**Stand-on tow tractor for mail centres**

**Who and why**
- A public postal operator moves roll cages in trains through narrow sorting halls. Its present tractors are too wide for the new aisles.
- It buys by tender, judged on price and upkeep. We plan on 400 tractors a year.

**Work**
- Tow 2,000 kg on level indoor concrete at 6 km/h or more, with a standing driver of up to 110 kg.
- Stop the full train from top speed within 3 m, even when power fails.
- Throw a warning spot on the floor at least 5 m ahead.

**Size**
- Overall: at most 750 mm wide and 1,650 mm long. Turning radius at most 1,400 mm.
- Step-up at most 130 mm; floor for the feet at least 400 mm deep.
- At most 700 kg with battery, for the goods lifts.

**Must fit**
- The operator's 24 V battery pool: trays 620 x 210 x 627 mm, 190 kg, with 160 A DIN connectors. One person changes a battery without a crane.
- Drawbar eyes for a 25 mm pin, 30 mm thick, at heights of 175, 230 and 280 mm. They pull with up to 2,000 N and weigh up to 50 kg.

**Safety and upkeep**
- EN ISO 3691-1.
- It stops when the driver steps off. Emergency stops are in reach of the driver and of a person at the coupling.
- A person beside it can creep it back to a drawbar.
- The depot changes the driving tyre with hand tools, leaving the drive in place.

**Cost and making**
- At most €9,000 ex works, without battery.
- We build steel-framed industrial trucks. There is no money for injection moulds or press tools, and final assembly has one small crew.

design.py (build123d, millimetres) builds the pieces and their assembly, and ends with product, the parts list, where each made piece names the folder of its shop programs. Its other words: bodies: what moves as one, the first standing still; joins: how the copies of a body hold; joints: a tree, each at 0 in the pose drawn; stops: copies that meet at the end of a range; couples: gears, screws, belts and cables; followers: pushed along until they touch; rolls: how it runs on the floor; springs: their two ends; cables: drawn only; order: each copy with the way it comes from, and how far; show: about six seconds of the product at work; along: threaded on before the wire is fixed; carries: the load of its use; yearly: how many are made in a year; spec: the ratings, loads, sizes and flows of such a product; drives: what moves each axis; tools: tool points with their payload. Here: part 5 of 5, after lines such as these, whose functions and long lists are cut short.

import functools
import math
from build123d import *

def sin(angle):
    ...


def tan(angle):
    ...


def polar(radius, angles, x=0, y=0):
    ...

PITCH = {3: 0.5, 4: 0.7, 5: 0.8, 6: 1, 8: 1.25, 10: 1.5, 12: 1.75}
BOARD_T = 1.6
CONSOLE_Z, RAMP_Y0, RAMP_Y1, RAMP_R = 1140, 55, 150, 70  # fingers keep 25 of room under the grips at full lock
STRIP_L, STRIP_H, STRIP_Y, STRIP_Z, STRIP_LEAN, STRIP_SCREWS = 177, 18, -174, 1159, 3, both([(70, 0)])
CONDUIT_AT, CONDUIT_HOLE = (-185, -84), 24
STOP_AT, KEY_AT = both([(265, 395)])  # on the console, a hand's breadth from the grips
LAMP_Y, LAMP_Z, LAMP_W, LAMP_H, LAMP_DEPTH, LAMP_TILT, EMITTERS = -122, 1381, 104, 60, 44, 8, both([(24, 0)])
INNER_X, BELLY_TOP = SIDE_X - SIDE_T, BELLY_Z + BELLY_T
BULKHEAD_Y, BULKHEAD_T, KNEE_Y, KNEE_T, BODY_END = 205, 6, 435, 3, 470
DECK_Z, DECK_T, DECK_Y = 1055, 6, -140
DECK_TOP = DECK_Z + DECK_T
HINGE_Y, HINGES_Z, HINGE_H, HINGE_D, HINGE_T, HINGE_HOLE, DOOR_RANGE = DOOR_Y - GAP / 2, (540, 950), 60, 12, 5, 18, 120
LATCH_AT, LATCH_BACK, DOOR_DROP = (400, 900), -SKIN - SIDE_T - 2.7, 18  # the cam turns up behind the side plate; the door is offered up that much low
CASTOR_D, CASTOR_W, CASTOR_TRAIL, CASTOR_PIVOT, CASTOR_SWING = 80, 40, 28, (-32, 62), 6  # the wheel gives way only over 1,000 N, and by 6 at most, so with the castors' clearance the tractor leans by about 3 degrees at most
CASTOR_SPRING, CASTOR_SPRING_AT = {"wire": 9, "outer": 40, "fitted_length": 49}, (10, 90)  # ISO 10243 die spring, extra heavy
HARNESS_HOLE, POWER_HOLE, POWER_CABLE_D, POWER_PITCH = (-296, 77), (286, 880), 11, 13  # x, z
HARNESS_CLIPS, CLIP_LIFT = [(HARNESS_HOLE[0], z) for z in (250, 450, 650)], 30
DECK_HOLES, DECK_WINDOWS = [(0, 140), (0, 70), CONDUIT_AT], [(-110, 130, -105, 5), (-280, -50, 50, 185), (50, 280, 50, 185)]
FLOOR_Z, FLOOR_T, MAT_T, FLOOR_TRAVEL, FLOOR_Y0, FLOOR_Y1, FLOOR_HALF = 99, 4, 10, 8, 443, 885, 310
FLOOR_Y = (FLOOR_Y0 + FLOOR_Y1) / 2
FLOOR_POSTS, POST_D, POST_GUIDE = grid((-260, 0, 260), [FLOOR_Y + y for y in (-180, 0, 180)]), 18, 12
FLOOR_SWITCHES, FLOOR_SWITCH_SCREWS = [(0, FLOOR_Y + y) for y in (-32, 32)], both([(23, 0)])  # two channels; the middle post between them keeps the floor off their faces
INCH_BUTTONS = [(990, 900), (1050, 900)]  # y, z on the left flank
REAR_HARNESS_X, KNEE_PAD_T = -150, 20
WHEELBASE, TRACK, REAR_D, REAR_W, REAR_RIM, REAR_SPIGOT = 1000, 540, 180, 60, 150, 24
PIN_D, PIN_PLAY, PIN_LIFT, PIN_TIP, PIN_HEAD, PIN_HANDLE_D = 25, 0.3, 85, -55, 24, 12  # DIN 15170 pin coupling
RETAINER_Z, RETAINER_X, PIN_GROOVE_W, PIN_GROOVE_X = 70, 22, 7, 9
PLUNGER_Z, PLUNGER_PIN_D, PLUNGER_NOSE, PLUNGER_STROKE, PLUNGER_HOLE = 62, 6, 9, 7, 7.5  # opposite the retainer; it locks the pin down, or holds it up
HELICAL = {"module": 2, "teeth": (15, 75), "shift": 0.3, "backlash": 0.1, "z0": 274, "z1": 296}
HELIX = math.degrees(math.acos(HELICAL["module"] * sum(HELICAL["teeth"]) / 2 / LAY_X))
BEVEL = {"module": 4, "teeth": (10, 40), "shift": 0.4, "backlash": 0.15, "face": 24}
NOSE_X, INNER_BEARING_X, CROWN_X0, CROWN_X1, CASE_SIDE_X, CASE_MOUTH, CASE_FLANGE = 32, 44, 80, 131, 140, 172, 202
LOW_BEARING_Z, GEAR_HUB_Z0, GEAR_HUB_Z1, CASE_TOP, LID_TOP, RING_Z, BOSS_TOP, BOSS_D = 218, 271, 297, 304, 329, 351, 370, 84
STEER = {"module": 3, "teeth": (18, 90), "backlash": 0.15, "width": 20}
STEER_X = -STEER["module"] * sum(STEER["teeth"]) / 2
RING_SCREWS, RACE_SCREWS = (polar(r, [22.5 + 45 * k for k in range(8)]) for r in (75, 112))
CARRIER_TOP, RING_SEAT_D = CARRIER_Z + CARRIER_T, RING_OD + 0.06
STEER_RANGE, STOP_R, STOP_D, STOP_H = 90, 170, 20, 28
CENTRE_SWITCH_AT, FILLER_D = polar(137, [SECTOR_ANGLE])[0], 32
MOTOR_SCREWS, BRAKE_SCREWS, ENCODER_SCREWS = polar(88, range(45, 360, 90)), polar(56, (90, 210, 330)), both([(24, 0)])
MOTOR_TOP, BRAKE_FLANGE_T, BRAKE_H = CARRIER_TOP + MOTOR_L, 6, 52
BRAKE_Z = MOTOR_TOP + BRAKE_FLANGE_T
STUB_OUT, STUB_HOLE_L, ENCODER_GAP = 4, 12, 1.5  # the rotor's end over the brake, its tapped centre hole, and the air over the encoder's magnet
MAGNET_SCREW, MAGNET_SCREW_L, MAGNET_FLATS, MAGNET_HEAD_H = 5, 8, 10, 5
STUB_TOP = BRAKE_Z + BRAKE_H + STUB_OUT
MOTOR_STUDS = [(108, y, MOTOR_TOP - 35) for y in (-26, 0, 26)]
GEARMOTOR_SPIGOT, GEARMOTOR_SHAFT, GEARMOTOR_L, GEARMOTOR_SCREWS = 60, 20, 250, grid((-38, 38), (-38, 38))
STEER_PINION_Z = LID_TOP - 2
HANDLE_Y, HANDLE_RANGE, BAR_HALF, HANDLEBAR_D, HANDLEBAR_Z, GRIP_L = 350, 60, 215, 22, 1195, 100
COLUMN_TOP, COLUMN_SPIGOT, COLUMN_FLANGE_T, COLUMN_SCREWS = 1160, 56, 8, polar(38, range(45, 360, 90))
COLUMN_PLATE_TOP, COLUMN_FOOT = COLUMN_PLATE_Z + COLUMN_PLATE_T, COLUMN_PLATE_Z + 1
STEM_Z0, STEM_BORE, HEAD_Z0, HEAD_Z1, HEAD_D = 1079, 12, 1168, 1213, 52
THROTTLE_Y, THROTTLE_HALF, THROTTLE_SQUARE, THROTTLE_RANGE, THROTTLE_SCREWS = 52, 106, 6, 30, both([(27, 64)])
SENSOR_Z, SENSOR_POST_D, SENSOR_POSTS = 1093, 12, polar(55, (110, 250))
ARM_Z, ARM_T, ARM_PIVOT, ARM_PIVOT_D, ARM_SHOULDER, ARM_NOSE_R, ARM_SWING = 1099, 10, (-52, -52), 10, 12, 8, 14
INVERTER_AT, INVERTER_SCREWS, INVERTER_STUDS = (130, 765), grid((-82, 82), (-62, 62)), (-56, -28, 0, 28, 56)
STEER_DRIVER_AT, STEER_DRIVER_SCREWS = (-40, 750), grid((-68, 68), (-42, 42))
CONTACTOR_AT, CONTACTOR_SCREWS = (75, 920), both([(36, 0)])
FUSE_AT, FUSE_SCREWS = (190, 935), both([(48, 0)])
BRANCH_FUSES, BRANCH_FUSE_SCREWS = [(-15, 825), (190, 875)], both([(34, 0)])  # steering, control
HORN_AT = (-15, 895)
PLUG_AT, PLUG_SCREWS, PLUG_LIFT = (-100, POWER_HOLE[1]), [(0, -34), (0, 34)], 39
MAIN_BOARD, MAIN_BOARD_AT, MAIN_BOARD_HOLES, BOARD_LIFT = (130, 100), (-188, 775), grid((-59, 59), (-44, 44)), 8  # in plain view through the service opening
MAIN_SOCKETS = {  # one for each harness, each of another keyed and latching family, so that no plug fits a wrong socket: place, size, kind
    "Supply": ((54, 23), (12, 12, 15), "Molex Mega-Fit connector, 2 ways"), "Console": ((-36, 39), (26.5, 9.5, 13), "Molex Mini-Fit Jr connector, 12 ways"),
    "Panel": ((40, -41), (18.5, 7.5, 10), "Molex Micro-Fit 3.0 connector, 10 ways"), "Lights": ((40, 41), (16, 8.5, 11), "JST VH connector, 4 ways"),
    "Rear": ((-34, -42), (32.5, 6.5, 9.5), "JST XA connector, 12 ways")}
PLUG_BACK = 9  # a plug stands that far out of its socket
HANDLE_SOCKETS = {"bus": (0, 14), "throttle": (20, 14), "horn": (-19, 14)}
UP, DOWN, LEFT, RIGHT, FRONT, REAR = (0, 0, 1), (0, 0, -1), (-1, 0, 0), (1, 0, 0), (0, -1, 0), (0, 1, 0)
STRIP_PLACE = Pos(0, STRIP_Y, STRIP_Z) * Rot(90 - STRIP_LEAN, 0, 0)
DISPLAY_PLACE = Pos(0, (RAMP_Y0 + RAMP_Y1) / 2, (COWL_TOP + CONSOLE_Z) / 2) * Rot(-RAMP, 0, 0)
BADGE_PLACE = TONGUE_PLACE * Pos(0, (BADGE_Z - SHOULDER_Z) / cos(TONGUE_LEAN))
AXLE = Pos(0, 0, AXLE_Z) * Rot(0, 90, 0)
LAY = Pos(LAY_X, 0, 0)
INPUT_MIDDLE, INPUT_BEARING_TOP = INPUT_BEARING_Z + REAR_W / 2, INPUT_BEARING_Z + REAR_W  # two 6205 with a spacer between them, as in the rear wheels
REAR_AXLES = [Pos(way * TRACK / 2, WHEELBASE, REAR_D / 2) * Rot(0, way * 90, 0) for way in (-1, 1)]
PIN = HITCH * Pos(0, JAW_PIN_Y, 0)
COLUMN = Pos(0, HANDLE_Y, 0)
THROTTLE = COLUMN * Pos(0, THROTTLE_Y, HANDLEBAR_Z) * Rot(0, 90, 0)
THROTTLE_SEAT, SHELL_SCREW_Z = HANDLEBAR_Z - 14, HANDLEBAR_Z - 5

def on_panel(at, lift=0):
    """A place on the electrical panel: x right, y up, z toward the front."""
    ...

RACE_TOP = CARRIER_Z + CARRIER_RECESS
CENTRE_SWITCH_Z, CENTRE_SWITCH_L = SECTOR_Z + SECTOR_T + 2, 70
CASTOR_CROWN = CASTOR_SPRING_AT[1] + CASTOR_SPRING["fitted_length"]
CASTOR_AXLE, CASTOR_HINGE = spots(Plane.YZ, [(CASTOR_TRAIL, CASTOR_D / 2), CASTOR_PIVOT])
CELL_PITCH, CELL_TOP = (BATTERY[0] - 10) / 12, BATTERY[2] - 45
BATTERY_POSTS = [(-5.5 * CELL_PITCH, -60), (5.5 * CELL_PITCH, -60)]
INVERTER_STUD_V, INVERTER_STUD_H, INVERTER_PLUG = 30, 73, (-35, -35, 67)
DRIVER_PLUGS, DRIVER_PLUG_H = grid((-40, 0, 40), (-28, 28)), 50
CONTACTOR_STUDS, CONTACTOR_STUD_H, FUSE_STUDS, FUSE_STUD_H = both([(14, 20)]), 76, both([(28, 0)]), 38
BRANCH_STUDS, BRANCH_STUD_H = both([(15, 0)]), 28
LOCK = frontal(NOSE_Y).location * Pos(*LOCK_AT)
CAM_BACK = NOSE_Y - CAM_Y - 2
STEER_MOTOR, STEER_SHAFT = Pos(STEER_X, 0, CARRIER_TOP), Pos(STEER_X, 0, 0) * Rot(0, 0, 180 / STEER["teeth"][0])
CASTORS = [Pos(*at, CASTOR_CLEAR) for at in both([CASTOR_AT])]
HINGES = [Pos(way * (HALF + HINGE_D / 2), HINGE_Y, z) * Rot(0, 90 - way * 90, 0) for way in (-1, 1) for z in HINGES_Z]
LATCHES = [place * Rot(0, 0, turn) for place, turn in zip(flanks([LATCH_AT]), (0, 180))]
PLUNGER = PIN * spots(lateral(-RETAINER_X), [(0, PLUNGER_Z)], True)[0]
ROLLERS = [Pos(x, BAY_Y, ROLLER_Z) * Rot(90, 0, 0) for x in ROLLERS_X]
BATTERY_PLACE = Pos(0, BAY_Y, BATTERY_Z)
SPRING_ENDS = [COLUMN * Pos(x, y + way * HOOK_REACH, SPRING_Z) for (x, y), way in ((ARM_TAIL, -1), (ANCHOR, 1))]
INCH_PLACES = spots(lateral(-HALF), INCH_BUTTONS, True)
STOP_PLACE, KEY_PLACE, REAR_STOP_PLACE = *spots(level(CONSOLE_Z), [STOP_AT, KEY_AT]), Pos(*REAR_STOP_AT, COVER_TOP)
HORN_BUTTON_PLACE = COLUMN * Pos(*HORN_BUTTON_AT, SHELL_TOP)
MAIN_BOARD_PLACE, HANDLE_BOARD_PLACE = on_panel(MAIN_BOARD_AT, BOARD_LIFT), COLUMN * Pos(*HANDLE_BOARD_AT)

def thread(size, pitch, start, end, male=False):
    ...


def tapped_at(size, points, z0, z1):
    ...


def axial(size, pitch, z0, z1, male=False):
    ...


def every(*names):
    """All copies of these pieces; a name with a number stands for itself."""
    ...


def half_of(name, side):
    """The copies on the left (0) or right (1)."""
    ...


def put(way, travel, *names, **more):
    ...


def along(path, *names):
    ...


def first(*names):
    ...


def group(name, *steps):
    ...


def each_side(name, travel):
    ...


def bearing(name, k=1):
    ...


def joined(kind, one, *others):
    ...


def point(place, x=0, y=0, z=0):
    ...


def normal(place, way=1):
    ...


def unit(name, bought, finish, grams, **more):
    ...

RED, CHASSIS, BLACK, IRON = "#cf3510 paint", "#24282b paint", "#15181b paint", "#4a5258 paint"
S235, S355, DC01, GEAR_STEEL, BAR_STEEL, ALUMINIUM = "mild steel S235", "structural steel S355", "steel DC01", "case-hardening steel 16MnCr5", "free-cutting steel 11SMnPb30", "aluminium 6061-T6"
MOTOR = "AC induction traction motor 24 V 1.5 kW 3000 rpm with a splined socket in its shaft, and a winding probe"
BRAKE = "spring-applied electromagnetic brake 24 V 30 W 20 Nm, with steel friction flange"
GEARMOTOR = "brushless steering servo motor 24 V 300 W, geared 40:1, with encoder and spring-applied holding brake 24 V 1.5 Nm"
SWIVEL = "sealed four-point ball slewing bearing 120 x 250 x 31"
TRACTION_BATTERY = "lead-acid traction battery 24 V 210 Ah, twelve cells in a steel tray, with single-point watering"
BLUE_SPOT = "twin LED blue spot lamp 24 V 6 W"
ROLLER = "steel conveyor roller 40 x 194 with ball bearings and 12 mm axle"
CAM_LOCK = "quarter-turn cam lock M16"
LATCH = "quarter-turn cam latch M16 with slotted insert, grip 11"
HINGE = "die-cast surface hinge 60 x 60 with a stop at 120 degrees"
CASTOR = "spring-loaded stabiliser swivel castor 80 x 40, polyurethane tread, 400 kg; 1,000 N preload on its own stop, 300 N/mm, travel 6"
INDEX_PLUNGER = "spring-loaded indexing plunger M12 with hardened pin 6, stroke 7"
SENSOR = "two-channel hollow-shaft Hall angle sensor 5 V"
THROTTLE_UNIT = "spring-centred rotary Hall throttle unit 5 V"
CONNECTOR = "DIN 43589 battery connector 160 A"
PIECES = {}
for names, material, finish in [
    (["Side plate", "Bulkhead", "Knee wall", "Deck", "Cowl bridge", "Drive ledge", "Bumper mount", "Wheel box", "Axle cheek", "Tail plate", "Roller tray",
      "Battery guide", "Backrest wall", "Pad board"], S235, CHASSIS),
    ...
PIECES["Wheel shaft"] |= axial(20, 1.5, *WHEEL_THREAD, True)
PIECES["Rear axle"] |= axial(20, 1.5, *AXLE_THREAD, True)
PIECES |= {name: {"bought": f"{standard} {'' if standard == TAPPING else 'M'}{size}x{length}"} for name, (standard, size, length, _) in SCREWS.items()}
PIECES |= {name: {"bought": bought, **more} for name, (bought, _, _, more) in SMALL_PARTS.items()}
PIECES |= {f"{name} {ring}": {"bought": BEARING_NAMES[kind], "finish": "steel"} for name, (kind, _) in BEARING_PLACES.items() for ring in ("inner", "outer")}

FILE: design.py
for piece in [
    unit("Traction motor", MOTOR, "aluminium", 13000, threads=tapped_at(6, BRAKE_SCREWS, MOTOR_TOP, MOTOR_TOP - 17)),
    unit("Motor rotor", MOTOR, "steel", 6000, **axial(MAGNET_SCREW, PITCH[MAGNET_SCREW], STUB_TOP, STUB_TOP - STUB_HOLE_L)),
    unit("Brake magnet", BRAKE, "zinc steel", 2700, threads=tapped_at(4, ENCODER_SCREWS, BRAKE_H, BRAKE_H - 10)), unit("Brake armature", BRAKE, "steel", 650),
    unit("Brake flange", BRAKE, "steel", 530), unit("Brake disc", BRAKE, "#6b4a32 plastic", 250), unit("Brake dust band", BRAKE, "black rubber", 15, material="rubber NBR"),
    unit("Motor encoder", "two-channel magnetic encoder 5 V, 64 pulses", "black plastic", 40),
    unit("Encoder magnet", f"stainless encoder magnet screw M{MAGNET_SCREW} x {MAGNET_SCREW_L}, with a diametral N35SH magnet 6 x 2.5 in its head and thread lock", "steel", 5, **axial(MAGNET_SCREW, PITCH[MAGNET_SCREW], 0, -MAGNET_SCREW_L, True)),
    unit("Steering motor", GEARMOTOR, BLACK, 5300), unit("Steering motor shaft", GEARMOTOR, "steel", 400, **axial(6, 1, STEER_PINION_Z + 0.5, STEER_PINION_Z + 14.5)),
    unit("Swivel inner ring", SWIVEL, "steel", 2900), unit("Swivel outer ring", SWIVEL, "steel", 4200, threads=tapped_at(8, RACE_SCREWS, RACE_TOP, RACE_TOP - 17)),
    unit("Centre switch", "inductive proximity switch M12 x 1, range 4 mm, 24 V", "chrome", 30, **axial(12, 1, 0, CENTRE_SWITCH_L - 8, True)),
    unit("Floor switch", "block inductive proximity switch 30 x 30, range 6 mm, 24 V, PNP, with a make and a break output", "#e08a12 plastic", 110),
    unit("Battery tray", TRACTION_BATTERY, "#33383c paint", 28000), unit("Battery cells", TRACTION_BATTERY, "#9aa0a3 plastic", 162000),
    unit("Battery roller", ROLLER, "zinc steel", 480), unit("Roller axle", ROLLER, "zinc steel", 190),
    unit("Battery socket", CONNECTOR, "black plastic", 320), unit("Battery plug", CONNECTOR, "#5b6064 plastic", 340),
    *[unit(f"{name} {half}", kind, "white plastic", 4) for name, (_, _, kind) in MAIN_SOCKETS.items() for half in ("socket", "plug")],
    unit("Inverter", "AC traction inverter 24 V 200 A with CAN and brake output", "#1d2a44 plastic", 1700),
    unit("Steering driver", "brushless steering controller 24 V 40 A with CAN and brake output", "black plastic", 650),
    unit("Contactor", "main contactor 24 V coil, 200 A", "#d8d2c0 plastic", 640), unit("Main fuse", "strip fuse 160 A in its holder", "#8a2a1c plastic", 130),
    unit("Steering fuse", "MIDI fuse 40 A in its holder", "#8a2a1c plastic", 45), unit("Control fuse", "bolt-down fuse 10 A in its holder", "#8a2a1c plastic", 45),
    unit("Horn", "disc horn 24 V 36 W", BLACK, 220),
    unit("Light strip", "LED daytime light strip 24 V 4 W", "white plastic", 70, material=ALUMINIUM, threads=tapped_at(4, STRIP_SCREWS, 0, 8)),
    unit("Blue lamp", BLUE_SPOT, BLACK, 420, threads=[thread(6, 1, (way * LAMP_W / 2, 0, 0), (way * (LAMP_W / 2 - 10), 0, 0)) for way in (-1, 1)]),
    unit("Blue lens", BLUE_SPOT, "#3a6bff plastic", 15),
    unit("Stop button", "emergency stop button 22 mm, latching, two opening contacts", "red plastic", 60, **axial(22, 1.5, 0, -16, True)),
    unit("Key switch", "key switch 22 mm, 24 V 10 A", "chrome", 70, **axial(22, 1.5, 0, -16, True)),
    unit("Inch button", "flush push button switch 22 mm, 24 V", "#d9b012 plastic", 30, **axial(22, 1.5, 0, -16, True)),
    unit("Horn button", "push button switch 16 mm, 24 V", "black plastic", 12, **axial(16, 1, 0, -16, True)),
    unit("Display", "round CAN display 52 mm, 24 V 1 W: charge, faults, hours", "black plastic", 110, **axial(52, 1.5, 0, -16, True)),
    unit("Lock body", CAM_LOCK, "chrome", 18, **axial(16, 1, 0, CAM_BACK + 3, True)), unit("Lock plug", CAM_LOCK, "chrome", 10, **axial(4, 0.7, CAM_BACK + 0.2, CAM_BACK + 11)),
    unit("Lock cam", "straight cam 46 mm for quarter-turn locks", "zinc steel", 15),
    unit("Latch body", LATCH, "chrome", 14, **axial(16, 1, 0, LATCH_BACK + 3, True)), unit("Latch plug", LATCH, "chrome", 8, **axial(4, 0.7, LATCH_BACK + 0.2, LATCH_BACK + 11)),
    unit("Latch cam", "straight cam 46 mm for quarter-turn locks", "zinc steel", 15),
    unit("Hood leaf", HINGE, RED, 75), unit("Door leaf", HINGE, RED, 65),
    unit("Castor plate", CASTOR, "zinc steel", 520), unit("Castor fork", CASTOR, "zinc steel", 500), unit("Castor arm", CASTOR, "zinc steel", 330),
    unit("Castor spring", CASTOR, "#d9b012 paint", 230), unit("Castor wheel", CASTOR, "#a8702a plastic", 530),
    unit("Plunger body", INDEX_PLUNGER, "blackened steel", 14, **axial(12, 1.75, 0, -PLUNGER_NOSE, True)), unit("Plunger pin", INDEX_PLUNGER, "blackened steel", 14),
    unit("Angle sensor", SENSOR, "black plastic", 60), unit("Sensor ring", SENSOR, "#5b6064 plastic", 15),
    unit("Throttle unit", THROTTLE_UNIT, "black plastic", 60),
    unit("Throttle shaft", THROTTLE_UNIT, "steel", 60, threads=[thread(3, 0.5, (0, 0, way * THROTTLE_HALF), (0, 0, way * (THROTTLE_HALF - 8))) for way in (-1, 1)]),
    unit("Grip", "rubber handlebar grip 22 x 100", "black rubber", 55, material="rubber EPDM"),
]:
    PIECES |= piece

SIDES = ((1, "left"), (2, "right"))
BOARD_SOCKETS, BOARD_PLUGS = ([f"{name} {half}" for name in MAIN_SOCKETS] for half in ("socket", "plug"))
BODIES = {
    "chassis": every("Side plate"),
    "swivel": every("Gear case", "Case lid", "Side cover", "Seal cap", "Ring gear", "Steering cam", "Steering cam screw", "Swivel inner ring", "Stop post-1", "Lug screw", "Side cover screw", "Lid screw", "Seal cap screw", "Ring screw", "Lid dowel",
                    "Lid diamond pin", "Wheel seal", "Input seal", "Cover O-ring", "Oil plug", "Breather", "Wheel bearing outer", "Crown bearing outer", "Pinion bearing outer", "Top bearing outer", "Input bearing outer", "Outer spacer",
                    "Wheel shim", "Crown shim", "Pinion shim", "Top shim"),
    "drive wheel": every("Wheel shaft", "Crown wheel", "Crown key", "Wheel hub", "Hub key", "Hub washer", "Hub nut", "Drive wheel", "Drive tyre", "Wheel screw", "Wheel bearing inner", "Crown bearing inner"),
    "layshaft": every("Bevel pinion", "Helical wheel", "Gear spacer", "Gear key", "Gear circlip", "Pinion bearing inner", "Top bearing inner"),
    "rotor": every("Input pinion", "Input circlip", "Input bearing inner", "Bearing spacer-3", "Quill", "Quill sleeve", "Motor rotor", "Brake disc", "Encoder magnet"),
    "steering pinion": every("Steering motor shaft", "Steering pinion", "Pinion washer", "Pinion screw"),
    "handle": every("Handle stem", "Handlebar", "Grip", "Lower shell", "Upper shell", "Handle board", "Horn button", "Horn button nut", "Throttle unit", "Centring lever", "Sensor ring", "Stem circlip", "Stem bush",
                    "Column bearing inner", "Lever set screw", "Bar set screw", "Stem screw", "Shell screw", "Handle board screw", "Throttle screw"),
    "centring arm": every("Centring arm", "Lever pin", "Pivot washer"),
    "throttle": every("Throttle shaft", "Throttle wing", "Wing screw"),
    **{f"{side} wheel": every(f"Rear wheel-{k}", f"Rear tyre-{k}", *half_of("Rear bearing outer", k - 1)) for k, side in SIDES},
    **{f"roller {k}": [f"Battery roller-{k}"] for k in range(1, len(ROLLERS) + 1)},
    "floor": every("Floor plate", "Floor mat"),
    "hitch pin": every("Hitch pin", "Pin handle", "Pin set screw"),
    "hitch lock": every("Plunger pin"),
    "lock": every("Lock plug", "Lock cam", "Cam screw-1"),
    **{f"{side} door": every(f"Battery door-{k}", f"Latch body-{k}", f"Lock nut-{k + 1}", *[copy for name in ("Door leaf", "Door screw", "Door clinch nut") for copy in half_of(name, k - 1)]) for k, side in SIDES},
    **{f"{side} latch": every(f"Latch plug-{k}", f"Latch cam-{k}", f"Cam screw-{k + 1}") for k, side in SIDES},
    **{f"{side} castor {part}": [f"Castor {part}-{k}"] for k, side in SIDES for part in ("fork", "arm", "wheel")},
}

JOINS = [
    # MAG fillet welds
    *[join for side in (1, 2) for join in joined("weld", f"Side plate-{side}", "Belly plate", "Bulkhead", "Knee wall", "Deck", "Wheel box", "Tail plate", f"Drive ledge-{side}")],
    *joined("weld", "Belly plate", "Bulkhead", "Knee wall", "Roller tray", "Wheel box"), *joined("weld", "Deck", "Bulkhead", "Knee wall", "Cowl bridge"),
    *joined("weld", "Bulkhead", "Battery guide-1"), *joined("weld", "Knee wall", "Battery guide-2"), *joined("weld", "Wheel box", "Axle cheek"), *joined("weld", "Tail plate", "Axle cheek", "Wheel box"),
    *joined("weld", "Hoop", "Lamp guard", "Hoop stay"), *joined("weld", "Lamp guard", "Cross bar", "Hoop stay"),  # TIG welds
    *joined("clamp", "Hoop", "Hoop foot"),
    *joined("rests", "Front panel", "Panel peg"),  # the lock's cam holds its top
    *[[f"Battery gate-{k}", stud, "rests"] for k in (1, 2) for stud in half_of("Gate stud", k - 1)],
    *[join for k in (1, 2) for join in joined("press", f"Battery door-{k}", *half_of("Door clinch nut", k - 1))],
    *joined("press", "Lamp panel", "Panel clinch nut"), *joined("press", "Panel cap", "Cap clinch nut"), *joined("press", "Backrest wall", "Cover clinch nut"),
    # glued with elastic polyurethane adhesive
    *joined("glue", "Cowl tongue", "Hood", "Badge"), *joined("glue", "Front panel", "Grip pocket"), *joined("glue", "Knee wall", "Knee pad"), *joined("glue", "Pad board", "Back pad"), *joined("glue", "Floor plate", "Floor mat"),
    *[[f"Battery gate-{k}", f"Battery buffer-{k}", "glue"] for k in (1, 2)],
    *[[f"Rear tyre-{k}", f"Rear wheel-{k}", "overmould"] for k in (1, 2)], ["Drive tyre-1", "Drive wheel-1", "overmould"],
    *[[f"Roller axle-{k}", "Roller tray-1", "rests"] for k in range(1, len(ROLLERS) + 1)],
    *joined("press", "Gear case", "Wheel bearing outer", "Pinion bearing outer", "Wheel seal", "Lid dowel", "Lid diamond pin"), *joined("press", "Side cover", "Crown bearing outer"),
    *joined("press", "Case lid", "Top bearing outer"), *joined("press", "Seal cap", "Input seal"),
    *joined("press", "Wheel shaft", "Wheel bearing inner", "Crown wheel", "Crown bearing inner"), *joined("press", "Bevel pinion", "Pinion bearing inner", "Helical wheel", "Top bearing inner"),
    *joined("press", "Input pinion", "Input bearing inner", "Quill sleeve"),
    *[join for k in (1, 2) for join in joined("press", f"Rear wheel-{k}", *half_of("Rear bearing outer", k - 1))],
    *joined("press", "Column housing", "Column bearing outer"), *joined("press", "Handle stem", "Stem bush"), *joined("press", "Handlebar", "Grip"), *joined("press", "Centring arm", "Lever pin"), *joined("press", "Column plate", "Anchor pin", "Lever stop"), *joined("press", "Bulkhead", "Bulkhead grommet"),
    *joined("press", "Battery socket", "Battery plug"),  # its sprung contacts hold it, and a hand pulls it out
    *joined("solder", "Distribution board", *BOARD_SOCKETS), *[[f"{socket}-1", f"{plug}-1", "press"] for socket, plug in zip(BOARD_SOCKETS, BOARD_PLUGS)],  # contacts and latch hold each plug
    *joined("snap", "Bevel pinion", "Gear circlip"), *joined("snap", "Input pinion", "Input circlip"), *joined("snap", "Handle stem", "Stem circlip"), *joined("snap", "Bulkhead", "Harness clip"),
]

Z_AXIS, X_AXIS, Y_AXIS = UP, RIGHT, REAR
STAGES = [pair["teeth"][1] / pair["teeth"][0] for pair in (HELICAL, BEVEL, STEER)]  # 5, 4 and 5 to one
JOINTS = [
    {"name": "steer", "type": "hinge", "on": "chassis", "moves": "swivel", "at": (0, 0, RING_Z + 15), "axis": Z_AXIS, "range": [-STEER_RANGE, STEER_RANGE]},
    {"name": "drive", "type": "hinge", "on": "swivel", "moves": "drive wheel", "at": point(AXLE, z=CROWN_X0), "axis": X_AXIS},
    {"name": "layshaft", "type": "hinge", "on": "swivel", "moves": "layshaft", "at": point(LAY, z=GEAR_HUB_Z0), "axis": Z_AXIS},
    {"name": "rotor", "type": "hinge", "on": "swivel", "moves": "rotor", "at": (0, 0, INPUT_MIDDLE), "axis": Z_AXIS},
    {"name": "steering pinion", "type": "hinge", "on": "chassis", "moves": "steering pinion", "at": point(STEER_MOTOR), "axis": Z_AXIS},
    {"name": "handle", "type": "hinge", "on": "chassis", "moves": "handle", "at": point(COLUMN, z=(COLUMN_FOOT + COLUMN_TOP) / 2), "axis": Z_AXIS, "range": [-HANDLE_RANGE, HANDLE_RANGE],
     "holds_by": ["Centring arm-1", "Centring lever-1"]},
    {"name": "centring arm", "type": "hinge", "on": "chassis", "moves": "centring arm", "at": point(COLUMN, *ARM_PIVOT, ARM_Z + ARM_T / 2), "axis": Z_AXIS, "range": [0, ARM_SWING]},
    {"name": "throttle", "type": "hinge", "on": "handle", "moves": "throttle", "at": point(THROTTLE), "axis": X_AXIS, "range": [-THROTTLE_RANGE, THROTTLE_RANGE], "holds_by": "hand"},  # the unit's own spring returns it
    *[{"name": f"{side} wheel", "type": "hinge", "on": "chassis", "moves": f"{side} wheel", "at": point(axle), "axis": X_AXIS} for side, axle in zip(("left", "right"), REAR_AXLES)],
    *[{"name": f"roller {k}", "type": "hinge", "on": "chassis", "moves": f"roller {k}", "at": point(place), "axis": Y_AXIS} for k, place in enumerate(ROLLERS, 1)],
    {"name": "floor", "type": "slide", "on": "chassis", "moves": "floor", "at": (0, FLOOR_Y, FLOOR_Z), "axis": DOWN, "range": [0, FLOOR_TRAVEL]},
    {"name": "hitch pin", "type": "slide", "on": "chassis", "moves": "hitch pin", "at": point(PIN, z=RETAINER_Z), "axis": UP, "range": [0, PIN_LIFT], "after": {"hitch lock": PLUNGER_STROKE}, "holds_by": ["Plunger pin-1", "Hitch pin-1"]},
    {"name": "hitch lock", "type": "slide", "on": "chassis", "moves": "hitch lock", "at": point(PLUNGER), "axis": LEFT, "range": [0, PLUNGER_STROKE], "holds_by": "hand"},  # the unit's own spring returns it
    {"name": "lock", "type": "hinge", "on": "chassis", "moves": "lock", "at": point(LOCK, z=-8), "axis": FRONT, "range": [0, 90], "holds_by": ["Lock body-1", "Lock plug-1"]},
    *[joint for (k, side), hinge, axis in zip(SIDES, HINGES[::len(HINGES_Z)], (UP, DOWN)) for joint in (
        {"name": f"{side} door", "type": "hinge", "on": "chassis", "moves": f"{side} door", "at": point(hinge), "axis": axis, "range": [0, DOOR_RANGE], "after": {f"{side} latch": 90}, "holds_by": "hand"},
        {"name": f"{side} latch", "type": "hinge", "on": f"{side} door", "moves": f"{side} latch", "at": point(LATCHES[k - 1], z=-5), "axis": X_AXIS, "range": [0, 90], "holds_by": [f"Latch body-{k}", f"Latch plug-{k}"]})],
    *[joint for (_, side), castor in zip(SIDES, CASTORS) for joint in (
        {"name": f"{side} castor fork", "type": "hinge", "on": "chassis", "moves": f"{side} castor fork", "at": point(castor, z=CASTOR_CROWN + 4), "axis": Z_AXIS},
        {"name": f"{side} castor arm", "type": "hinge", "on": f"{side} castor fork", "moves": f"{side} castor arm", "at": point(castor * CASTOR_HINGE), "axis": X_AXIS, "range": [0, CASTOR_SWING]},
        {"name": f"{side} castor wheel", "type": "hinge", "on": f"{side} castor arm", "moves": f"{side} castor wheel", "at": point(castor * CASTOR_AXLE), "axis": X_AXIS})],
]

CHASSIS_WELDMENT = [
    first("Belly plate"), put(UP, 80, "Roller tray"), put(LEFT, 40, "Side plate-1"), put(RIGHT, 40, "Side plate-2"), put(FRONT, 320, "Bulkhead"), put(UP, 1020, "Knee wall"), put(UP, 700, "Battery guide"),
    put(FRONT, 240, "Drive ledge"), put(UP, 400, "Wheel box"), put(DOWN, 220, "Axle cheek"), put(REAR, 60, "Tail plate"), put(UP, 80, "Deck"), put(UP, 60, "Cowl bridge"),
]
REAR_WHEELS = [step for k, way, inward in ((1, LEFT, RIGHT), (2, RIGHT, LEFT)) for step in (
    put(way, 140, f"Rear axle-{k}"), put(inward, 25, f"Axle washer-{k}"), put(inward, 25, f"Axle nut-{k}"),
    group(f"rear wheel {k}", first(f"Rear wheel-{k}"), put(way, 70, f"Rear tyre-{k}"), put(inward, 30, *bearing("Rear bearing", 2 * k - 1)), put(way, 60, f"Bearing spacer-{k}"), put(way, 30, *bearing("Rear bearing", 2 * k))),
    put(way, 100, f"@rear wheel {k}"), put(way, 40, f"Axle end washer-{k}"), put(way, 50, f"Axle screw-{k}"))]
HELIX_LEAD = math.pi * HELICAL["module"] * HELICAL["teeth"][0] / sin(HELIX)
# Taper roller bearings come apart: each cup is pressed into its bare casting and each cone onto its shaft, so no pressing force passes through the rollers.
DRIVE_UNIT = group(
    "drive unit", first("Gear case"), put(UP, 110, "Pinion shim"), put(UP, 110, "Pinion bearing outer"), put(RIGHT, 170, "Wheel shim"), put(RIGHT, 170, "Wheel bearing outer"),
    group("layshaft", first("Bevel pinion"), put(UP, 110, "Pinion bearing inner"), put(UP, 100, "Gear spacer"), put(RIGHT, 20, "Gear key"), put(UP, 60, "Helical wheel"), put(UP, 30, "Gear circlip"),
          put(UP, 25, "Top bearing inner")),
    put(UP, 140, "@layshaft"),
    group("wheel shaft", first("Wheel shaft"), put(LEFT, 110, "Wheel bearing inner"), put(DOWN, 20, "Crown key"), put(RIGHT, 80, "Crown wheel"), put(RIGHT, 25, "Crown bearing inner")),
    put(RIGHT, 240, "@wheel shaft"),
    group("side cover", first("Side cover"), put(LEFT, 15, "Cover O-ring"), put(LEFT, 25, "Crown shim"), put(LEFT, 25, "Crown bearing outer")),
    put(RIGHT, 70, "@side cover"), put(RIGHT, 70, "Side cover screw"), put(RIGHT, 60, "Oil plug"),
    put(LEFT, 90, "Wheel seal"), put(DOWN, 20, "Hub key"), put(LEFT, 80, "Wheel hub"), put(LEFT, 30, "Hub washer"), put(LEFT, 25, "Hub nut"),
    group("drive wheel", first("Drive wheel"), put(LEFT, 90, "Drive tyre")), put(LEFT, 130, "@drive wheel"), put(LEFT, 50, "Wheel screw"),
    put(UP, 30, "Lid dowel", "Lid diamond pin"),
    group("case lid", first("Case lid"), put(DOWN, 25, "Top shim"), put(DOWN, 25, "Top bearing outer")), put(UP, 40, "@case lid"), put(UP, 50, "Lid screw"),
    group("input shaft", first("Input pinion"), put(UP, 90, *bearing("Input bearing")), put(UP, 75, "Bearing spacer-3"), put(UP, 75, "Outer spacer"), put(UP, 45, *bearing("Input bearing", 2)), put(UP, 30, "Input circlip")),
    put(UP, 110, "@input shaft", lead=HELIX_LEAD, at=[0, 0, CASE_TOP]),
    put(UP, 50, "Seal cap"), put(UP, 50, "Input seal"), put(UP, 45, "Seal cap screw"), put(UP, 30, "Breather"), put(UP, 30, "Stop post-1"), put(UP, 50, "Lug screw"),
    put(UP, 70, "Ring gear"), put(UP, 30, "Steering cam"), put(UP, 45, "Steering cam screw"), put(UP, 50, "Swivel inner ring", "Swivel outer ring"), put(UP, 70, "Ring screw"),
    group("carrier", first("Carrier plate"), put(DOWN, 30, "Stop post-2", "Stop post-3"), put(DOWN, 50, "Stop screw"), put(UP, 60, "Centre switch"), put(UP, 35, "Switch nut-1"), put(DOWN, 35, "Switch nut-2")),
    put(UP, 60, "@carrier"), put(UP, 40, "Race screw"),
    put(UP, 40, "Quill"), put(UP, 45, "Quill sleeve"), put(UP, 60, "Traction motor", "Motor rotor"), put(UP, 40, "Motor screw"),
    put(UP, 70, "Brake flange", "Brake magnet", "Brake armature", "Brake disc", "Brake dust band"), put(UP, 85, "Brake screw"),
    put(UP, 20, "Encoder magnet"), put(UP, 20, "Motor encoder"), put(UP, 20, "Encoder screw"),
    put(UP, 90, "Steering motor", "Steering motor shaft"), put(UP, 40, "Gearmotor screw"), put(DOWN, 40, "Steering pinion"), put(DOWN, 15, "Pinion washer"), put(DOWN, 25, "Pinion screw"))
ELECTRICS = group(
    "electrics", first("Electrical panel"), put(FRONT, 30, "Inverter", "Steering driver", "Contactor", "Main fuse", "Steering fuse", "Control fuse", "Horn"),
    put(FRONT, 25, "Inverter screw", "Unit screw", "Fuse screw", "Horn screw"),
    put(FRONT, 20, "Board spacer"), group("board", first("Distribution board"), put(FRONT, 10, *BOARD_SOCKETS)), put(FRONT, 20, "@board"), put(FRONT, 25, "Board screw"))
BACKREST = group(
    "backrest", first("Backrest wall"), put(FRONT, 15, "Cover clinch nut"), group("pad", first("Pad board"), put(FRONT, 20, "Back pad")), put(FRONT, 30, "@pad"), put(REAR, 20, "Pad screw"),
    put(LEFT, 60, "Inch button"), put(RIGHT, 55, "Inch button nut"))
HOOD = group(
    "hood", first("Hood"), put(REAR, 30, "Cowl tongue"), put(normal(BADGE_PLACE), 30, "Badge"),
    put(FRONT, 30, "Lock body", "Lock plug"), put(REAR, 25, "Lock nut-1"), put(REAR, 15, "Lock cam"), put(REAR, 15, "Cam screw-1"))
COWL = group(
    "cowl", first("Cowl"), put(UP, 20, "Conduit grommet"), put(UP, 60, "Stop button-1", "Key switch"), put(DOWN, 55, "Control nut-1", "Control nut-2"), put(normal(DISPLAY_PLACE), 60, "Display"), put(normal(DISPLAY_PLACE, -1), 55, "Display nut"),
    put(normal(STRIP_PLACE), 40, "Light strip"), put(normal(STRIP_PLACE, -1), 20, "Strip screw"))
HANDLE = group(
    "handle", first("Handle stem"), put(DOWN, 200, "Lower shell"), put(DOWN, 40, "Stem screw"), put(RIGHT, 320, "Handlebar"), put(UP, 20, "Bar set screw"), put(UP, 40, "Stem bush"),
    put(UP, 40, "Handle board"), put(UP, 40, "Handle board screw"), put(UP, 40, "Throttle unit", "Throttle shaft"), put(UP, 40, "Throttle screw"),
    group("upper shell", first("Upper shell"), put(UP, 30, "Horn button"), put(DOWN, 40, "Horn button nut")), put(UP, 40, "@upper shell"), put(DOWN, 50, "Shell screw"),
    *each_side("Throttle wing", 30), *each_side("Wing screw", 15), *each_side("Grip", 110))
STEERING_COLUMN = group(
    "column", first("Column plate"), put(UP, 35, "Lever stop"), put(DOWN, 20, "Anchor pin"),
    group("housing", first("Column housing"), put(DOWN, 20, *bearing("Column bearing")), put(UP, 20, *bearing("Column bearing", 2))), put(UP, 30, "@housing"), put(UP, 45, "Column screw"),
    HANDLE, put(UP, 100, "@handle"), put(DOWN, 45, "Stem circlip"),
    put(DOWN, 45, "Centring lever"), put(REAR, 20, "Lever set screw"),
    group("arm", first("Centring arm"), put(DOWN, 30, "Lever pin"), put(UP, 10, "Pivot washer")), put(DOWN, 35, "@arm"), put(DOWN, 35, "Pivot screw"),
    put(DOWN, 25, "Sensor post"), put(DOWN, 25, "Angle sensor", "Sensor ring"), put(DOWN, 40, "Sensor screw"), put(DOWN, 25, "Centring spring"))
CASTOR_SETS = [step for k in (1, 2) for step in (
    group(f"castor {k}", first(f"Castor bracket-{k}"), put(DOWN, 20, *[f"Castor {part}-{k}" for part in ("plate", "fork", "arm", "spring", "wheel")]), put(DOWN, 25, *half_of("Castor screw", k - 1))),
    put(DOWN, 280, f"@castor {k}"))]
BAY_SIDES = [step for k, way, inward in ((1, LEFT, RIGHT), (2, RIGHT, LEFT)) for step in (
    group(f"door {k}", first(f"Battery door-{k}"), put(inward, 15, *half_of("Door clinch nut", k - 1)), *[put(way, 20, *leaves) for leaves in zip(half_of("Hood leaf", k - 1), half_of("Door leaf", k - 1))],
          put(way, 20, *half_of("Door screw", k - 1)), put(way, 25, f"Latch body-{k}", f"Latch plug-{k}"), put(inward, 20, f"Lock nut-{k + 1}"),
          put(inward, 15, f"Latch cam-{k}"), put(inward, 15, f"Cam screw-{k + 1}")),
    along([(0, 0, -DOOR_DROP), tuple(Vector(way) * 40)], f"@door {k}"), put(way, 25, *half_of("Hinge screw", k - 1)),
    group(f"gate {k}", first(f"Battery gate-{k}"), put(inward, 20, f"Battery buffer-{k}")), put(way, 40, f"@gate {k}"),
    put(way, 15, *half_of("Gate stud", k - 1)), put(way, 25, *half_of("Gate screw", k - 1)))]
HOOP = group("hoop", first("Lamp guard"), put(UP, 140, "Cross bar"), put(UP, 440, "Hoop"), put(FRONT, 30, "Hoop stay"))
ORDER = [
    *CHASSIS_WELDMENT, *REAR_WHEELS, put(LEFT, 100, "Wheel guard"), put(LEFT, 20, "Guard screw"),
    put(FRONT, 20, "Bulkhead grommet", "Harness grommet", "Knee wall grommet", "Wheel box grommet-1"), put(UP, 20, "Deck grommet", "Wheel box grommet-2"),
    along([(0, -20, 0), (120, 0, 0)], "Harness clip"),
    *[put(UP, 40, f"Battery roller-{k}", f"Roller axle-{k}") for k in range(1, len(ROLLERS) + 1)],
    put(REAR, 20, "Battery socket"), put(REAR, 25, "Socket screw"),
    ELECTRICS, put(FRONT, 430, "@electrics"), put(FRONT, 25, "Electrical panel screw"), put(FRONT, 20, *BOARD_PLUGS),
    DRIVE_UNIT, put(DOWN, 720, "@drive unit"), put(UP, 45, "Ledge screw"),
    *CASTOR_SETS, *each_side("Castor bracket screw", 25),
    group("bumper", first("Bumper"), put(REAR, 20, "Bumper mount"), put(REAR, 45, "Bumper screw")), put(FRONT, 120, "@bumper"), *each_side("Mount screw", 25),
    put(UP, 60, "Floor switch"), put(UP, 20, "Floor switch screw"), put(UP, 60, "Floor post"), put(UP, 60, "Floor spring"),

    group("floor", first("Floor plate"), put(UP, 20, "Floor mat")), along([(0, 0, 340), (0, 750, 0)], "@floor"), put(UP, 20, "Floor washer"), put(UP, 65, "Floor screw"), put(REAR, 40, "Knee pad"),
    BACKREST, put(UP, 140, "@backrest"), *each_side("Backrest screw", 20),
    group("backrest cover", first("Backrest cover"), put(UP, 60, "Stop button-2"), put(DOWN, 55, "Control nut-3")), put(REAR, 250, "@backrest cover"), put(REAR, 20, "Cover screw"),
    put(REAR, 30, "Hitch jaw"), put(REAR, 45, "Hitch screw"),
    group("hitch pin", first("Hitch pin"), put(RIGHT, 50, "Pin handle"), put(UP, 15, "Pin set screw")), put(UP, 160, "@hitch pin"), put(RIGHT, 25, "Retainer screw"), put(LEFT, 30, "Plunger body", "Plunger pin"),
    group("apron", first("Apron"), put(UP, 20, "Panel peg"), put(DOWN, 15, "Peg nut")), along([(0, 0, 110), (0, -400, 0)], "@apron"), *each_side("Apron screw", 20),
    group("front panel", first("Front panel"), put(REAR, 50, "Grip pocket")), along([(0, 0, 25), (0, -80, 0)], "@front panel"),
    HOOD, along([(0, 0, 15), (0, -400, 0)], "@hood"), *each_side("Hood screw", 20), put(FRONT, 15, "Shoulder washer"), put(FRONT, 25, "Shoulder screw"),
    put(UP, 30, "Standoff"), put(UP, 30, "Cowl post"), COWL, put(UP, 140, "@cowl"), STEERING_COLUMN, put(UP, 100, "@column"), put(UP, 40, "Column plate screw"),
    *[along([(way * 32, 0, 0), (0, 220, 0)], f"Column cover-{k}") for k, way in ((1, -1), (2, 1))], put(UP, 100, "Cowl screw"),
    put(UP, 15, "Foot spacer"), put(UP, 20, "Hoop foot"), put(UP, 40, "Foot screw"),
    HOOP, put(UP, 70, "@hoop"), put(REAR, 45, *half_of("Foot clamp screw", 0)), put(FRONT, 45, *half_of("Foot clamp screw", 1)),
    group("lamp panel", first("Lamp panel"), put(REAR, 15, "Panel clinch nut")), put(REAR, 60, "@lamp panel"), put(FRONT, 20, "Saddle liner"), put(FRONT, 40, "Panel saddle"), put(FRONT, 25, "Saddle screw"),
    group("cap", first("Panel cap"), put(REAR, 15, "Cap clinch nut")), put(REAR, 60, "@cap"), put(FRONT, 15, "Cap screw"),
    put(FRONT, 40, "Lamp bracket"), put(FRONT, 15, "Bracket screw"), put(FRONT, 70, "Blue lamp", "Blue lens"), *each_side("Lamp pivot screw", 20),
    put(RIGHT, 660, "Battery tray", "Battery cells"), put(LEFT, 60, "Battery plug"),
    *BAY_SIDES,
]


def cable(diameter, colour, points, bodies=("chassis",)):
    """A cable along the points, bent to 3.2 diameters; the last of bodies carries all further points."""
    line, through = [Vector(*p) for p in points], []
    ways = [(b - a).normalized() for a, b in zip(line, line[1:])]
    body = lambda k: bodies[min(k, len(bodies) - 1)]
    through.append([body(0), tuple(line[0]), tuple(ways[0])])
    for k in range(1, len(line) - 1):
        leg = 3.2 * diameter * tan(ways[k - 1].get_angle(ways[k]) / 2)
        through += [[body(k), tuple(line[k] - ways[k - 1] * leg), tuple(ways[k - 1])], [body(k), tuple(line[k] + ways[k] * leg), tuple(ways[k])]]
    through.append([body(len(line)), tuple(line[-1]), tuple(ways[-1])])
    return {"d": diameter, "finish": f"{colour} rubber", "through": through}


def terminal(at, offset, height, y):
    """From a terminal of a unit on the electrical panel, straight forward to y."""
    x, start, z = point(on_panel(at), *offset, height)
    return [(x, start, z), (x, y, z)]


def plug_lead(name, shift, y=135):
    """From the back of a plug on the distribution board, that far from its middle."""
    (u, v), (_, _, height), _ = MAIN_SOCKETS[name]
    return terminal(MAIN_BOARD_AT, (u + shift, v), BOARD_LIFT + BOARD_T + height + PLUG_BACK, y)


def inverter_stud(k, y):
    return terminal(INVERTER_AT, (INVERTER_STUDS[k], INVERTER_STUD_V), INVERTER_STUD_H, y)


def inverter_pin(shift, y):
    return terminal(INVERTER_AT, (INVERTER_PLUG[0] + shift, INVERTER_PLUG[1]), INVERTER_PLUG[2], y)


def driver_plug(k, y):
    return terminal(STEER_DRIVER_AT, DRIVER_PLUGS[k], DRIVER_PLUG_H, y)


def contactor_stud(k, y):
    return terminal(CONTACTOR_AT, CONTACTOR_STUDS[k], CONTACTOR_STUD_H, y)


def fuse_stud(k, y):
    return terminal(FUSE_AT, FUSE_STUDS[k], FUSE_STUD_H, y)


def branch_stud(fuse, k, y):
    return terminal(BRANCH_FUSES[fuse], BRANCH_STUDS[k], BRANCH_STUD_H, y)


def handle_socket(name, z):
    x, y, start = point(HANDLE_BOARD_PLACE, *HANDLE_SOCKETS[name], BOARD_T)
    return [(x, y, start), (x, y, z)]


def rear_lead(k):
    """One of the rear harness's five cables, down through the clips and back under the floor; and its place in the bundle."""
    u, v = polar(4.7, [72 * (k - 0.5)])[0]
    x, y, z = HARNESS_HOLE[0] + u, BULKHEAD_Y - CLIP_LIFT + v, HARNESS_HOLE[1] + v
    return plug_lead("Rear", 12 - 6 * k, 130 + 4 * k) + [(x, y, 690), (x, y, z), (x, 540, z)], (u, v)


def floor_lead(k):
    x, y = FLOOR_SWITCHES[k]
    return rear_lead(k)[0] + [(x - 120, y, HARNESS_HOLE[1]), (x - 15, y, HARNESS_HOLE[1])]


def backrest_lead(k):
    """On through the wheel box, and up inside the backrest."""
    points, (u, v) = rear_lead(k)
    x, z = REAR_HARNESS_X + u, HARNESS_HOLE[1] + v
    return points + [(x, 720, z), (x, WHEELBASE - v, z), (x, WHEELBASE - v, 800)]


def rising(hole, shift, z):
    """Up through a hole in the deck."""
    return [(hole[0] + shift, hole[1], DECK_Z - 45), (hole[0] + shift, hole[1], z)]


PLUG_Y, PLUS_Z, MINUS_Z = BULKHEAD_Y + BULKHEAD_T + PLUG_LIFT, PLUG_AT[1] + POWER_PITCH / 2, PLUG_AT[1] - POWER_PITCH / 2
POSTS = [point(BATTERY_PLACE, *p, CELL_TOP + 22) for p in BATTERY_POSTS]
# Supply rails, all from the 24 V 210 Ah battery through its 160 A connector:
#   traction  24 V, 75 A rated, 200 A peak: 160 A fuse, main contactor, inverter; 25 mm2, and three phases of 25 mm2 to the motor
#   steering  24 V, 15 A rated, 40 A peak: from the contactor's load side through a 40 A fuse to the steering driver; 2 x 6 mm2, and 3 x 4 mm2 to its motor, with two thin cores for its holding brake
#   control   24 V, 5 A: from the main fuse's load side through a 10 A fuse to the distribution board; the key switch, both stop buttons and the dead-man relay in series feed the contactor coil and the brake
#   logic     5 V, 0.1 A: made on the two boards; the drives give 5 V to their own sensors
# Inverter: motor, encoder, winding probe, brake (1.3 A, driven low). Steering driver: motor, its encoder, its holding brake (fed from the contactor's load side, so it shuts when that is dead), centre switch, angle sensor.
# The steering driver's logic runs on the key line, so it keeps its count through a stop; at key-on it finds the cam's edge before the inverter may drive.
# The inverter slows the tractor in bends, to 0.1 g sideways; the steering driver gives less wheel angle for the same turn of the handle as speed rises.
# Dead-man floor: two switches on cables of their own, each loaded by 4k7. The first gives its make output, which holds the relay; the second its break output, which only the controller reads.
# The controller lets coil and brake go unless the two are opposite, and drives only after it has seen, since key-on, the floor free, both inch buttons open and the relay's contact open.
# An inch button holds the relay too, so it is hold-to-run: the tractor creeps while it is pressed, 0.3 m at most for each press, and only with the floor free.
# Distribution board: contactor coil (0.5 A), light strip, blue lamp, horn, floor switches, inch buttons, display. Handle board: throttle, horn button.
# One CAN bus links both drives, both boards and the display; a TVS array guards it at each of the boards' plugs.
CABLES = [
    cable(11, "red", [POSTS[0], (*POSTS[0][:2], 775), (-290, 400, 790), (-290, 400, PLUS_Z), (-290, PLUG_Y, PLUS_Z), (PLUG_AT[0] - 125, PLUG_Y, PLUS_Z)]),
    cable(11, "black", [POSTS[1], (*POSTS[1][:2], 780), (180, 370, 780), (-270, 370, 780), (-270, 370, MINUS_Z), (-270, PLUG_Y, MINUS_Z), (PLUG_AT[0] - 125, PLUG_Y, MINUS_Z)]),
    cable(11, "red", [(PLUG_AT[0] + 45, PLUG_Y, PLUS_Z), (POWER_HOLE[0], PLUG_Y, PLUS_Z), (POWER_HOLE[0], 95, PLUS_Z), *fuse_stud(1, 95)[::-1]]),
    cable(11, "black", [(PLUG_AT[0] + 45, PLUG_Y, MINUS_Z), (POWER_HOLE[0], PLUG_Y, MINUS_Z), (POWER_HOLE[0], 70, MINUS_Z), *inverter_stud(4, 70)[::-1]]),
    cable(11, "red", fuse_stud(0, 80) + contactor_stud(1, 80)[::-1]),
    cable(11, "red", contactor_stud(0, 55) + inverter_stud(3, 55)[::-1]),
    *[cable(11, "orange", inverter_stud(k, y) + [(175, y, 715), (175, y, z), (x, y, z)]) for k, (x, y, z) in enumerate(MOTOR_STUDS)],
    cable(5, "black", inverter_pin(-20, 105) + [(0, 105, BRAKE_Z + 36), (0, 70, BRAKE_Z + 36)]),  # brake
    cable(5, "grey", inverter_pin(-8, 80) + [(0, 80, BRAKE_Z + BRAKE_H + 12), (0, 26, BRAKE_Z + BRAKE_H + 12)]),  # encoder
    cable(4, "grey", inverter_pin(4, 112) + [(0, 112, MOTOR_TOP - 35), (0, 88, MOTOR_TOP - 35)]),  # winding probe
    cable(6, "black", plug_lead("Panel", -5, 100) + inverter_pin(16, 100)[::-1]),  # key line, brake supply and CAN
    cable(5, "black", inverter_pin(22, 90) + driver_plug(3, 90)[::-1]),  # key line and CAN
    cable(6, "red", contactor_stud(0, 98) + branch_stud(0, 1, 98)[::-1]),
    cable(6, "red", branch_stud(0, 0, 122) + driver_plug(5, 122)[::-1]),
    cable(6, "black", inverter_stud(4, 100) + [(130, 100, 835), (50, 110, 830)] + driver_plug(5, 118)[::-1]),
    cable(9, "orange", driver_plug(0, 110) + [(STEER_X, 110, CARRIER_TOP + 160), (STEER_X, 54, CARRIER_TOP + 160)]),  # steering motor and its brake
    cable(5, "grey", driver_plug(2, 80) + [(STEER_X, 80, CARRIER_TOP + GEARMOTOR_L - 15), (STEER_X, 40, CARRIER_TOP + GEARMOTOR_L - 15)]),  # its encoder
    cable(4, "grey", driver_plug(4, 125) + [(-100, 125, 470), (120, 125, 470), (120, -40, 470), (*CENTRE_SWITCH_AT, 470), (*CENTRE_SWITCH_AT, CENTRE_SWITCH_Z + CENTRE_SWITCH_L)]),  # centre switch
    cable(4, "grey", driver_plug(1, 120) + rising(DECK_HOLES[0], -3, SENSOR_Z - 6) + [(-3, HANDLE_Y - 38, SENSOR_Z - 6)]),  # angle sensor
    cable(4, "red", fuse_stud(0, 140) + [(205, 140, 905)] + branch_stud(1, 1, 140)[::-1]),
    cable(4, "red", branch_stud(1, 0, 112) + [(120, 112, 862), (-60, 112, 862)] + plug_lead("Supply", -2.5, 112)[::-1]),
    cable(4, "black", inverter_stud(4, 106) + [(150, 106, 848), (-60, 106, 848)] + plug_lead("Supply", 2.5, 128)[::-1]),
    cable(4, "black", plug_lead("Panel", 1, 120) + [(-100, 120, 880)] + terminal(CONTACTOR_AT, (0, -28), 60, 120)[::-1]),
    cable(4, "black", plug_lead("Panel", 6, 135) + [(-100, 135, 900)] + terminal(HORN_AT, (0, 48), 32, 135)[::-1]),
    *[cable(6, "black", plug_lead("Console", pin) + rising(DECK_HOLES[0], shift, 1090) + [(x, 250, DECK_TOP + 9), (x, y, DECK_TOP + 9), (x, y, CONSOLE_Z - 45)])
      for pin, shift, (x, y) in ((-9, -10, STOP_AT), (9, 10, KEY_AT))],
    cable(5, "grey", plug_lead("Console", -3, 125) + rising(DECK_HOLES[1], 0, 1090) + [point(DISPLAY_PLACE, z=-45)]),
    cable(4, "black", plug_lead("Lights", 6) + [(-40, 60, 1020), (0, -150, 1020), (0, -150, STRIP_Z - 1.3), point(STRIP_PLACE)]),
    cable(12, "black", plug_lead("Lights", -2, 110) + rising(CONDUIT_AT, 0, 1400) + [(-165, -45, 1490), (-50, -10, 1490), (0, 10, LAMP_Z), (0, LAMP_Y + LAMP_DEPTH / 2, LAMP_Z)]),
    cable(4, "black", handle_socket("bus", HEAD_Z1 + 7) + [(0, HANDLE_Y, HEAD_Z1 + 7), (0, HANDLE_Y, DECK_TOP + 4), (3, 260, DECK_TOP + 4), (3, 200, 1080)] + rising(DECK_HOLES[0], 3, 1080)[::-1]
          + plug_lead("Console", 3)[::-1], ("handle",) * 3 + ("chassis",)),  # twists along the stem
    cable(3, "grey", handle_socket("throttle", HEAD_Z1 + 6) + [(12, HANDLE_Y + THROTTLE_Y, HEAD_Z1 + 6), (12, HANDLE_Y + THROTTLE_Y, THROTTLE_SEAT + 28)], ("handle",)),
    cable(2, "black", handle_socket("horn", 1190) + [point(HORN_BUTTON_PLACE, z=-40), point(HORN_BUTTON_PLACE, z=-22)], ("handle",)),
    *[cable(4, "grey", floor_lead(k)) for k in range(len(FLOOR_SWITCHES))],
    cable(4, "black", backrest_lead(2) + [point(REAR_STOP_PLACE, z=-90), point(REAR_STOP_PLACE, z=-45)]),
    *[cable(4, "black", backrest_lead(3 + k) + [(-230, *at), point(INCH_PLACES[k], z=-45)]) for k, at in enumerate(INCH_BUTTONS)],
]

TRACTION_RATIO, MOTOR_NM, MOTOR_PEAK_NM, MOTOR_RPM, GEAR_YIELD = STAGES[0] * STAGES[1], 4.8, 14, 3000, 0.92
STEERING_RATIO, STEERING_NM, STEERING_YIELD = 40 * STAGES[2], 0.95, 0.8

product = {
    "name": "Stand-on tow tractor",
    "yearly": 400,
    "pieces": PIECES,
    "bodies": BODIES,
    "joins": JOINS,
    "joints": JOINTS,
    "stops": [*[{"joint": "handle", "at": way * HANDLE_RANGE, "between": ["Centring lever-1", f"Lever stop-{k}"]} for k, way in ((1, -1), (2, 1))],
              {"joint": "floor", "at": 0, "between": ["Floor plate-1", "Floor washer-1"]}, {"joint": "floor", "at": FLOOR_TRAVEL, "between": ["Floor plate-1", "Floor post-1"]},
              {"joint": "hitch pin", "at": 0, "between": ["Hitch pin-1", "Hitch jaw-1"]}, {"joint": "hitch pin", "at": PIN_LIFT, "between": ["Hitch pin-1", "Retainer screw-1"]},
              *[{"joint": "hitch lock", "at": at, "between": ["Plunger pin-1", "Plunger body-1"]} for at in (0, PLUNGER_STROKE)],
              *[{"joint": f"{side} castor arm", "at": at, "between": [f"Castor arm-{k}", f"Castor fork-{k}"]} for k, side in SIDES for at in (0, CASTOR_SWING)],
              *[{"joint": f"{side} door", "at": 0, "between": [f"Battery door-{k}", f"Side plate-{k}"]} for k, side in SIDES]],
    "couples": [{"follows": "layshaft", "drive": "drive", "ratio": -STAGES[1], "between": ["Bevel pinion-1", "Crown wheel-1"]},
                {"follows": "rotor", "drive": "layshaft", "ratio": -STAGES[0], "between": ["Input pinion-1", "Helical wheel-1"]},
                {"follows": "steering pinion", "drive": "steer", "ratio": -STAGES[2], "between": ["Steering pinion-1", "Ring gear-1"]}],
    "followers": [{"joint": "centring arm", "between": ["Centring arm-1", "Centring lever-1"], "toward": -1}],
    "springs": [*[{"copy": f"Floor spring-{k}", "from": ["chassis", [x, y, BELLY_TOP]], "to": ["floor", [x, y, FLOOR_Z]]} for k, (x, y) in enumerate(FLOOR_POSTS, 1)],
                {"copy": "Centring spring-1", "from": ["chassis", point(SPRING_ENDS[1])], "to": ["centring arm", point(SPRING_ENDS[0])]},
                *[{"copy": f"Castor spring-{k}", "from": [f"{side} castor arm", point(castor, 0, *CASTOR_SPRING_AT)], "to": [f"{side} castor fork", point(castor, 0, CASTOR_SPRING_AT[0], CASTOR_CROWN)]}
                  for (k, side), castor in zip(SIDES, CASTORS)]],
    "rolls": {"along": FRONT, "wheels": [["drive", "Drive tyre-1"], ["left wheel", "Rear tyre-1"], ["right wheel", "Rear tyre-2"]], "driven_by": "drive"},
    "drives": [{"joint": "drive", "by": ["Traction motor-1", "Motor rotor-1"], "with": "steer", "rated": round(MOTOR_NM * TRACTION_RATIO * GEAR_YIELD), "peak": round(MOTOR_PEAK_NM * TRACTION_RATIO * GEAR_YIELD),
                "speed": MOTOR_RPM * 6 / TRACTION_RATIO, "brake": True},
               {"joint": "steer", "by": ["Steering motor-1", "Steering motor shaft-1"], "rated": round(STEERING_NM * STEERING_RATIO * STEERING_YIELD), "peak": round(2 * STEERING_NM * STEERING_RATIO * STEERING_YIELD),
                "speed": MOTOR_RPM * 6 / STEERING_RATIO, "brake": True}],
    "tools": [{"on": "Hitch jaw-1", "at": point(PIN), "payload_kg": 50}],  # the drawbar's weight; the towed 2,000 kg roll on their own wheels
    "carries": [{"on": ["Floor mat-1"], "newtons": 1100}, {"on": ["Hitch pin-1"], "newtons": 2000, "way": REAR}],
    "cables": CABLES,
    "order": ORDER,
    "show": [{"move": {"hitch lock": PLUNGER_STROKE}, "seconds": 0.2}, {"move": {"hitch pin": PIN_LIFT}, "seconds": 0.5}, {"move": {"hitch pin": 0}, "seconds": 0.4}, {"move": {"hitch lock": 0}, "seconds": 0.2},
             {"move": {"floor": FLOOR_TRAVEL}, "light": True, "seconds": 0.4},
             {"move": {"throttle": THROTTLE_RANGE, "drive": 360}, "seconds": 1.6}, {"move": {"throttle": 0, "handle": HANDLE_RANGE, "steer": STEER_RANGE}, "seconds": 1},
             {"move": {"handle": -HANDLE_RANGE, "steer": -STEER_RANGE}, "seconds": 2}, {"move": {"handle": 0, "steer": 0}, "seconds": 1}, {"move": {"throttle": THROTTLE_RANGE, "drive": 720}, "seconds": 1.4}],
    "spec": {"grams": 550000, "volts": 24, "watts": 1800, "work": [{"drive": "floor", "by": "foot", "out": "floor", "travel": FLOOR_TRAVEL}]},
}
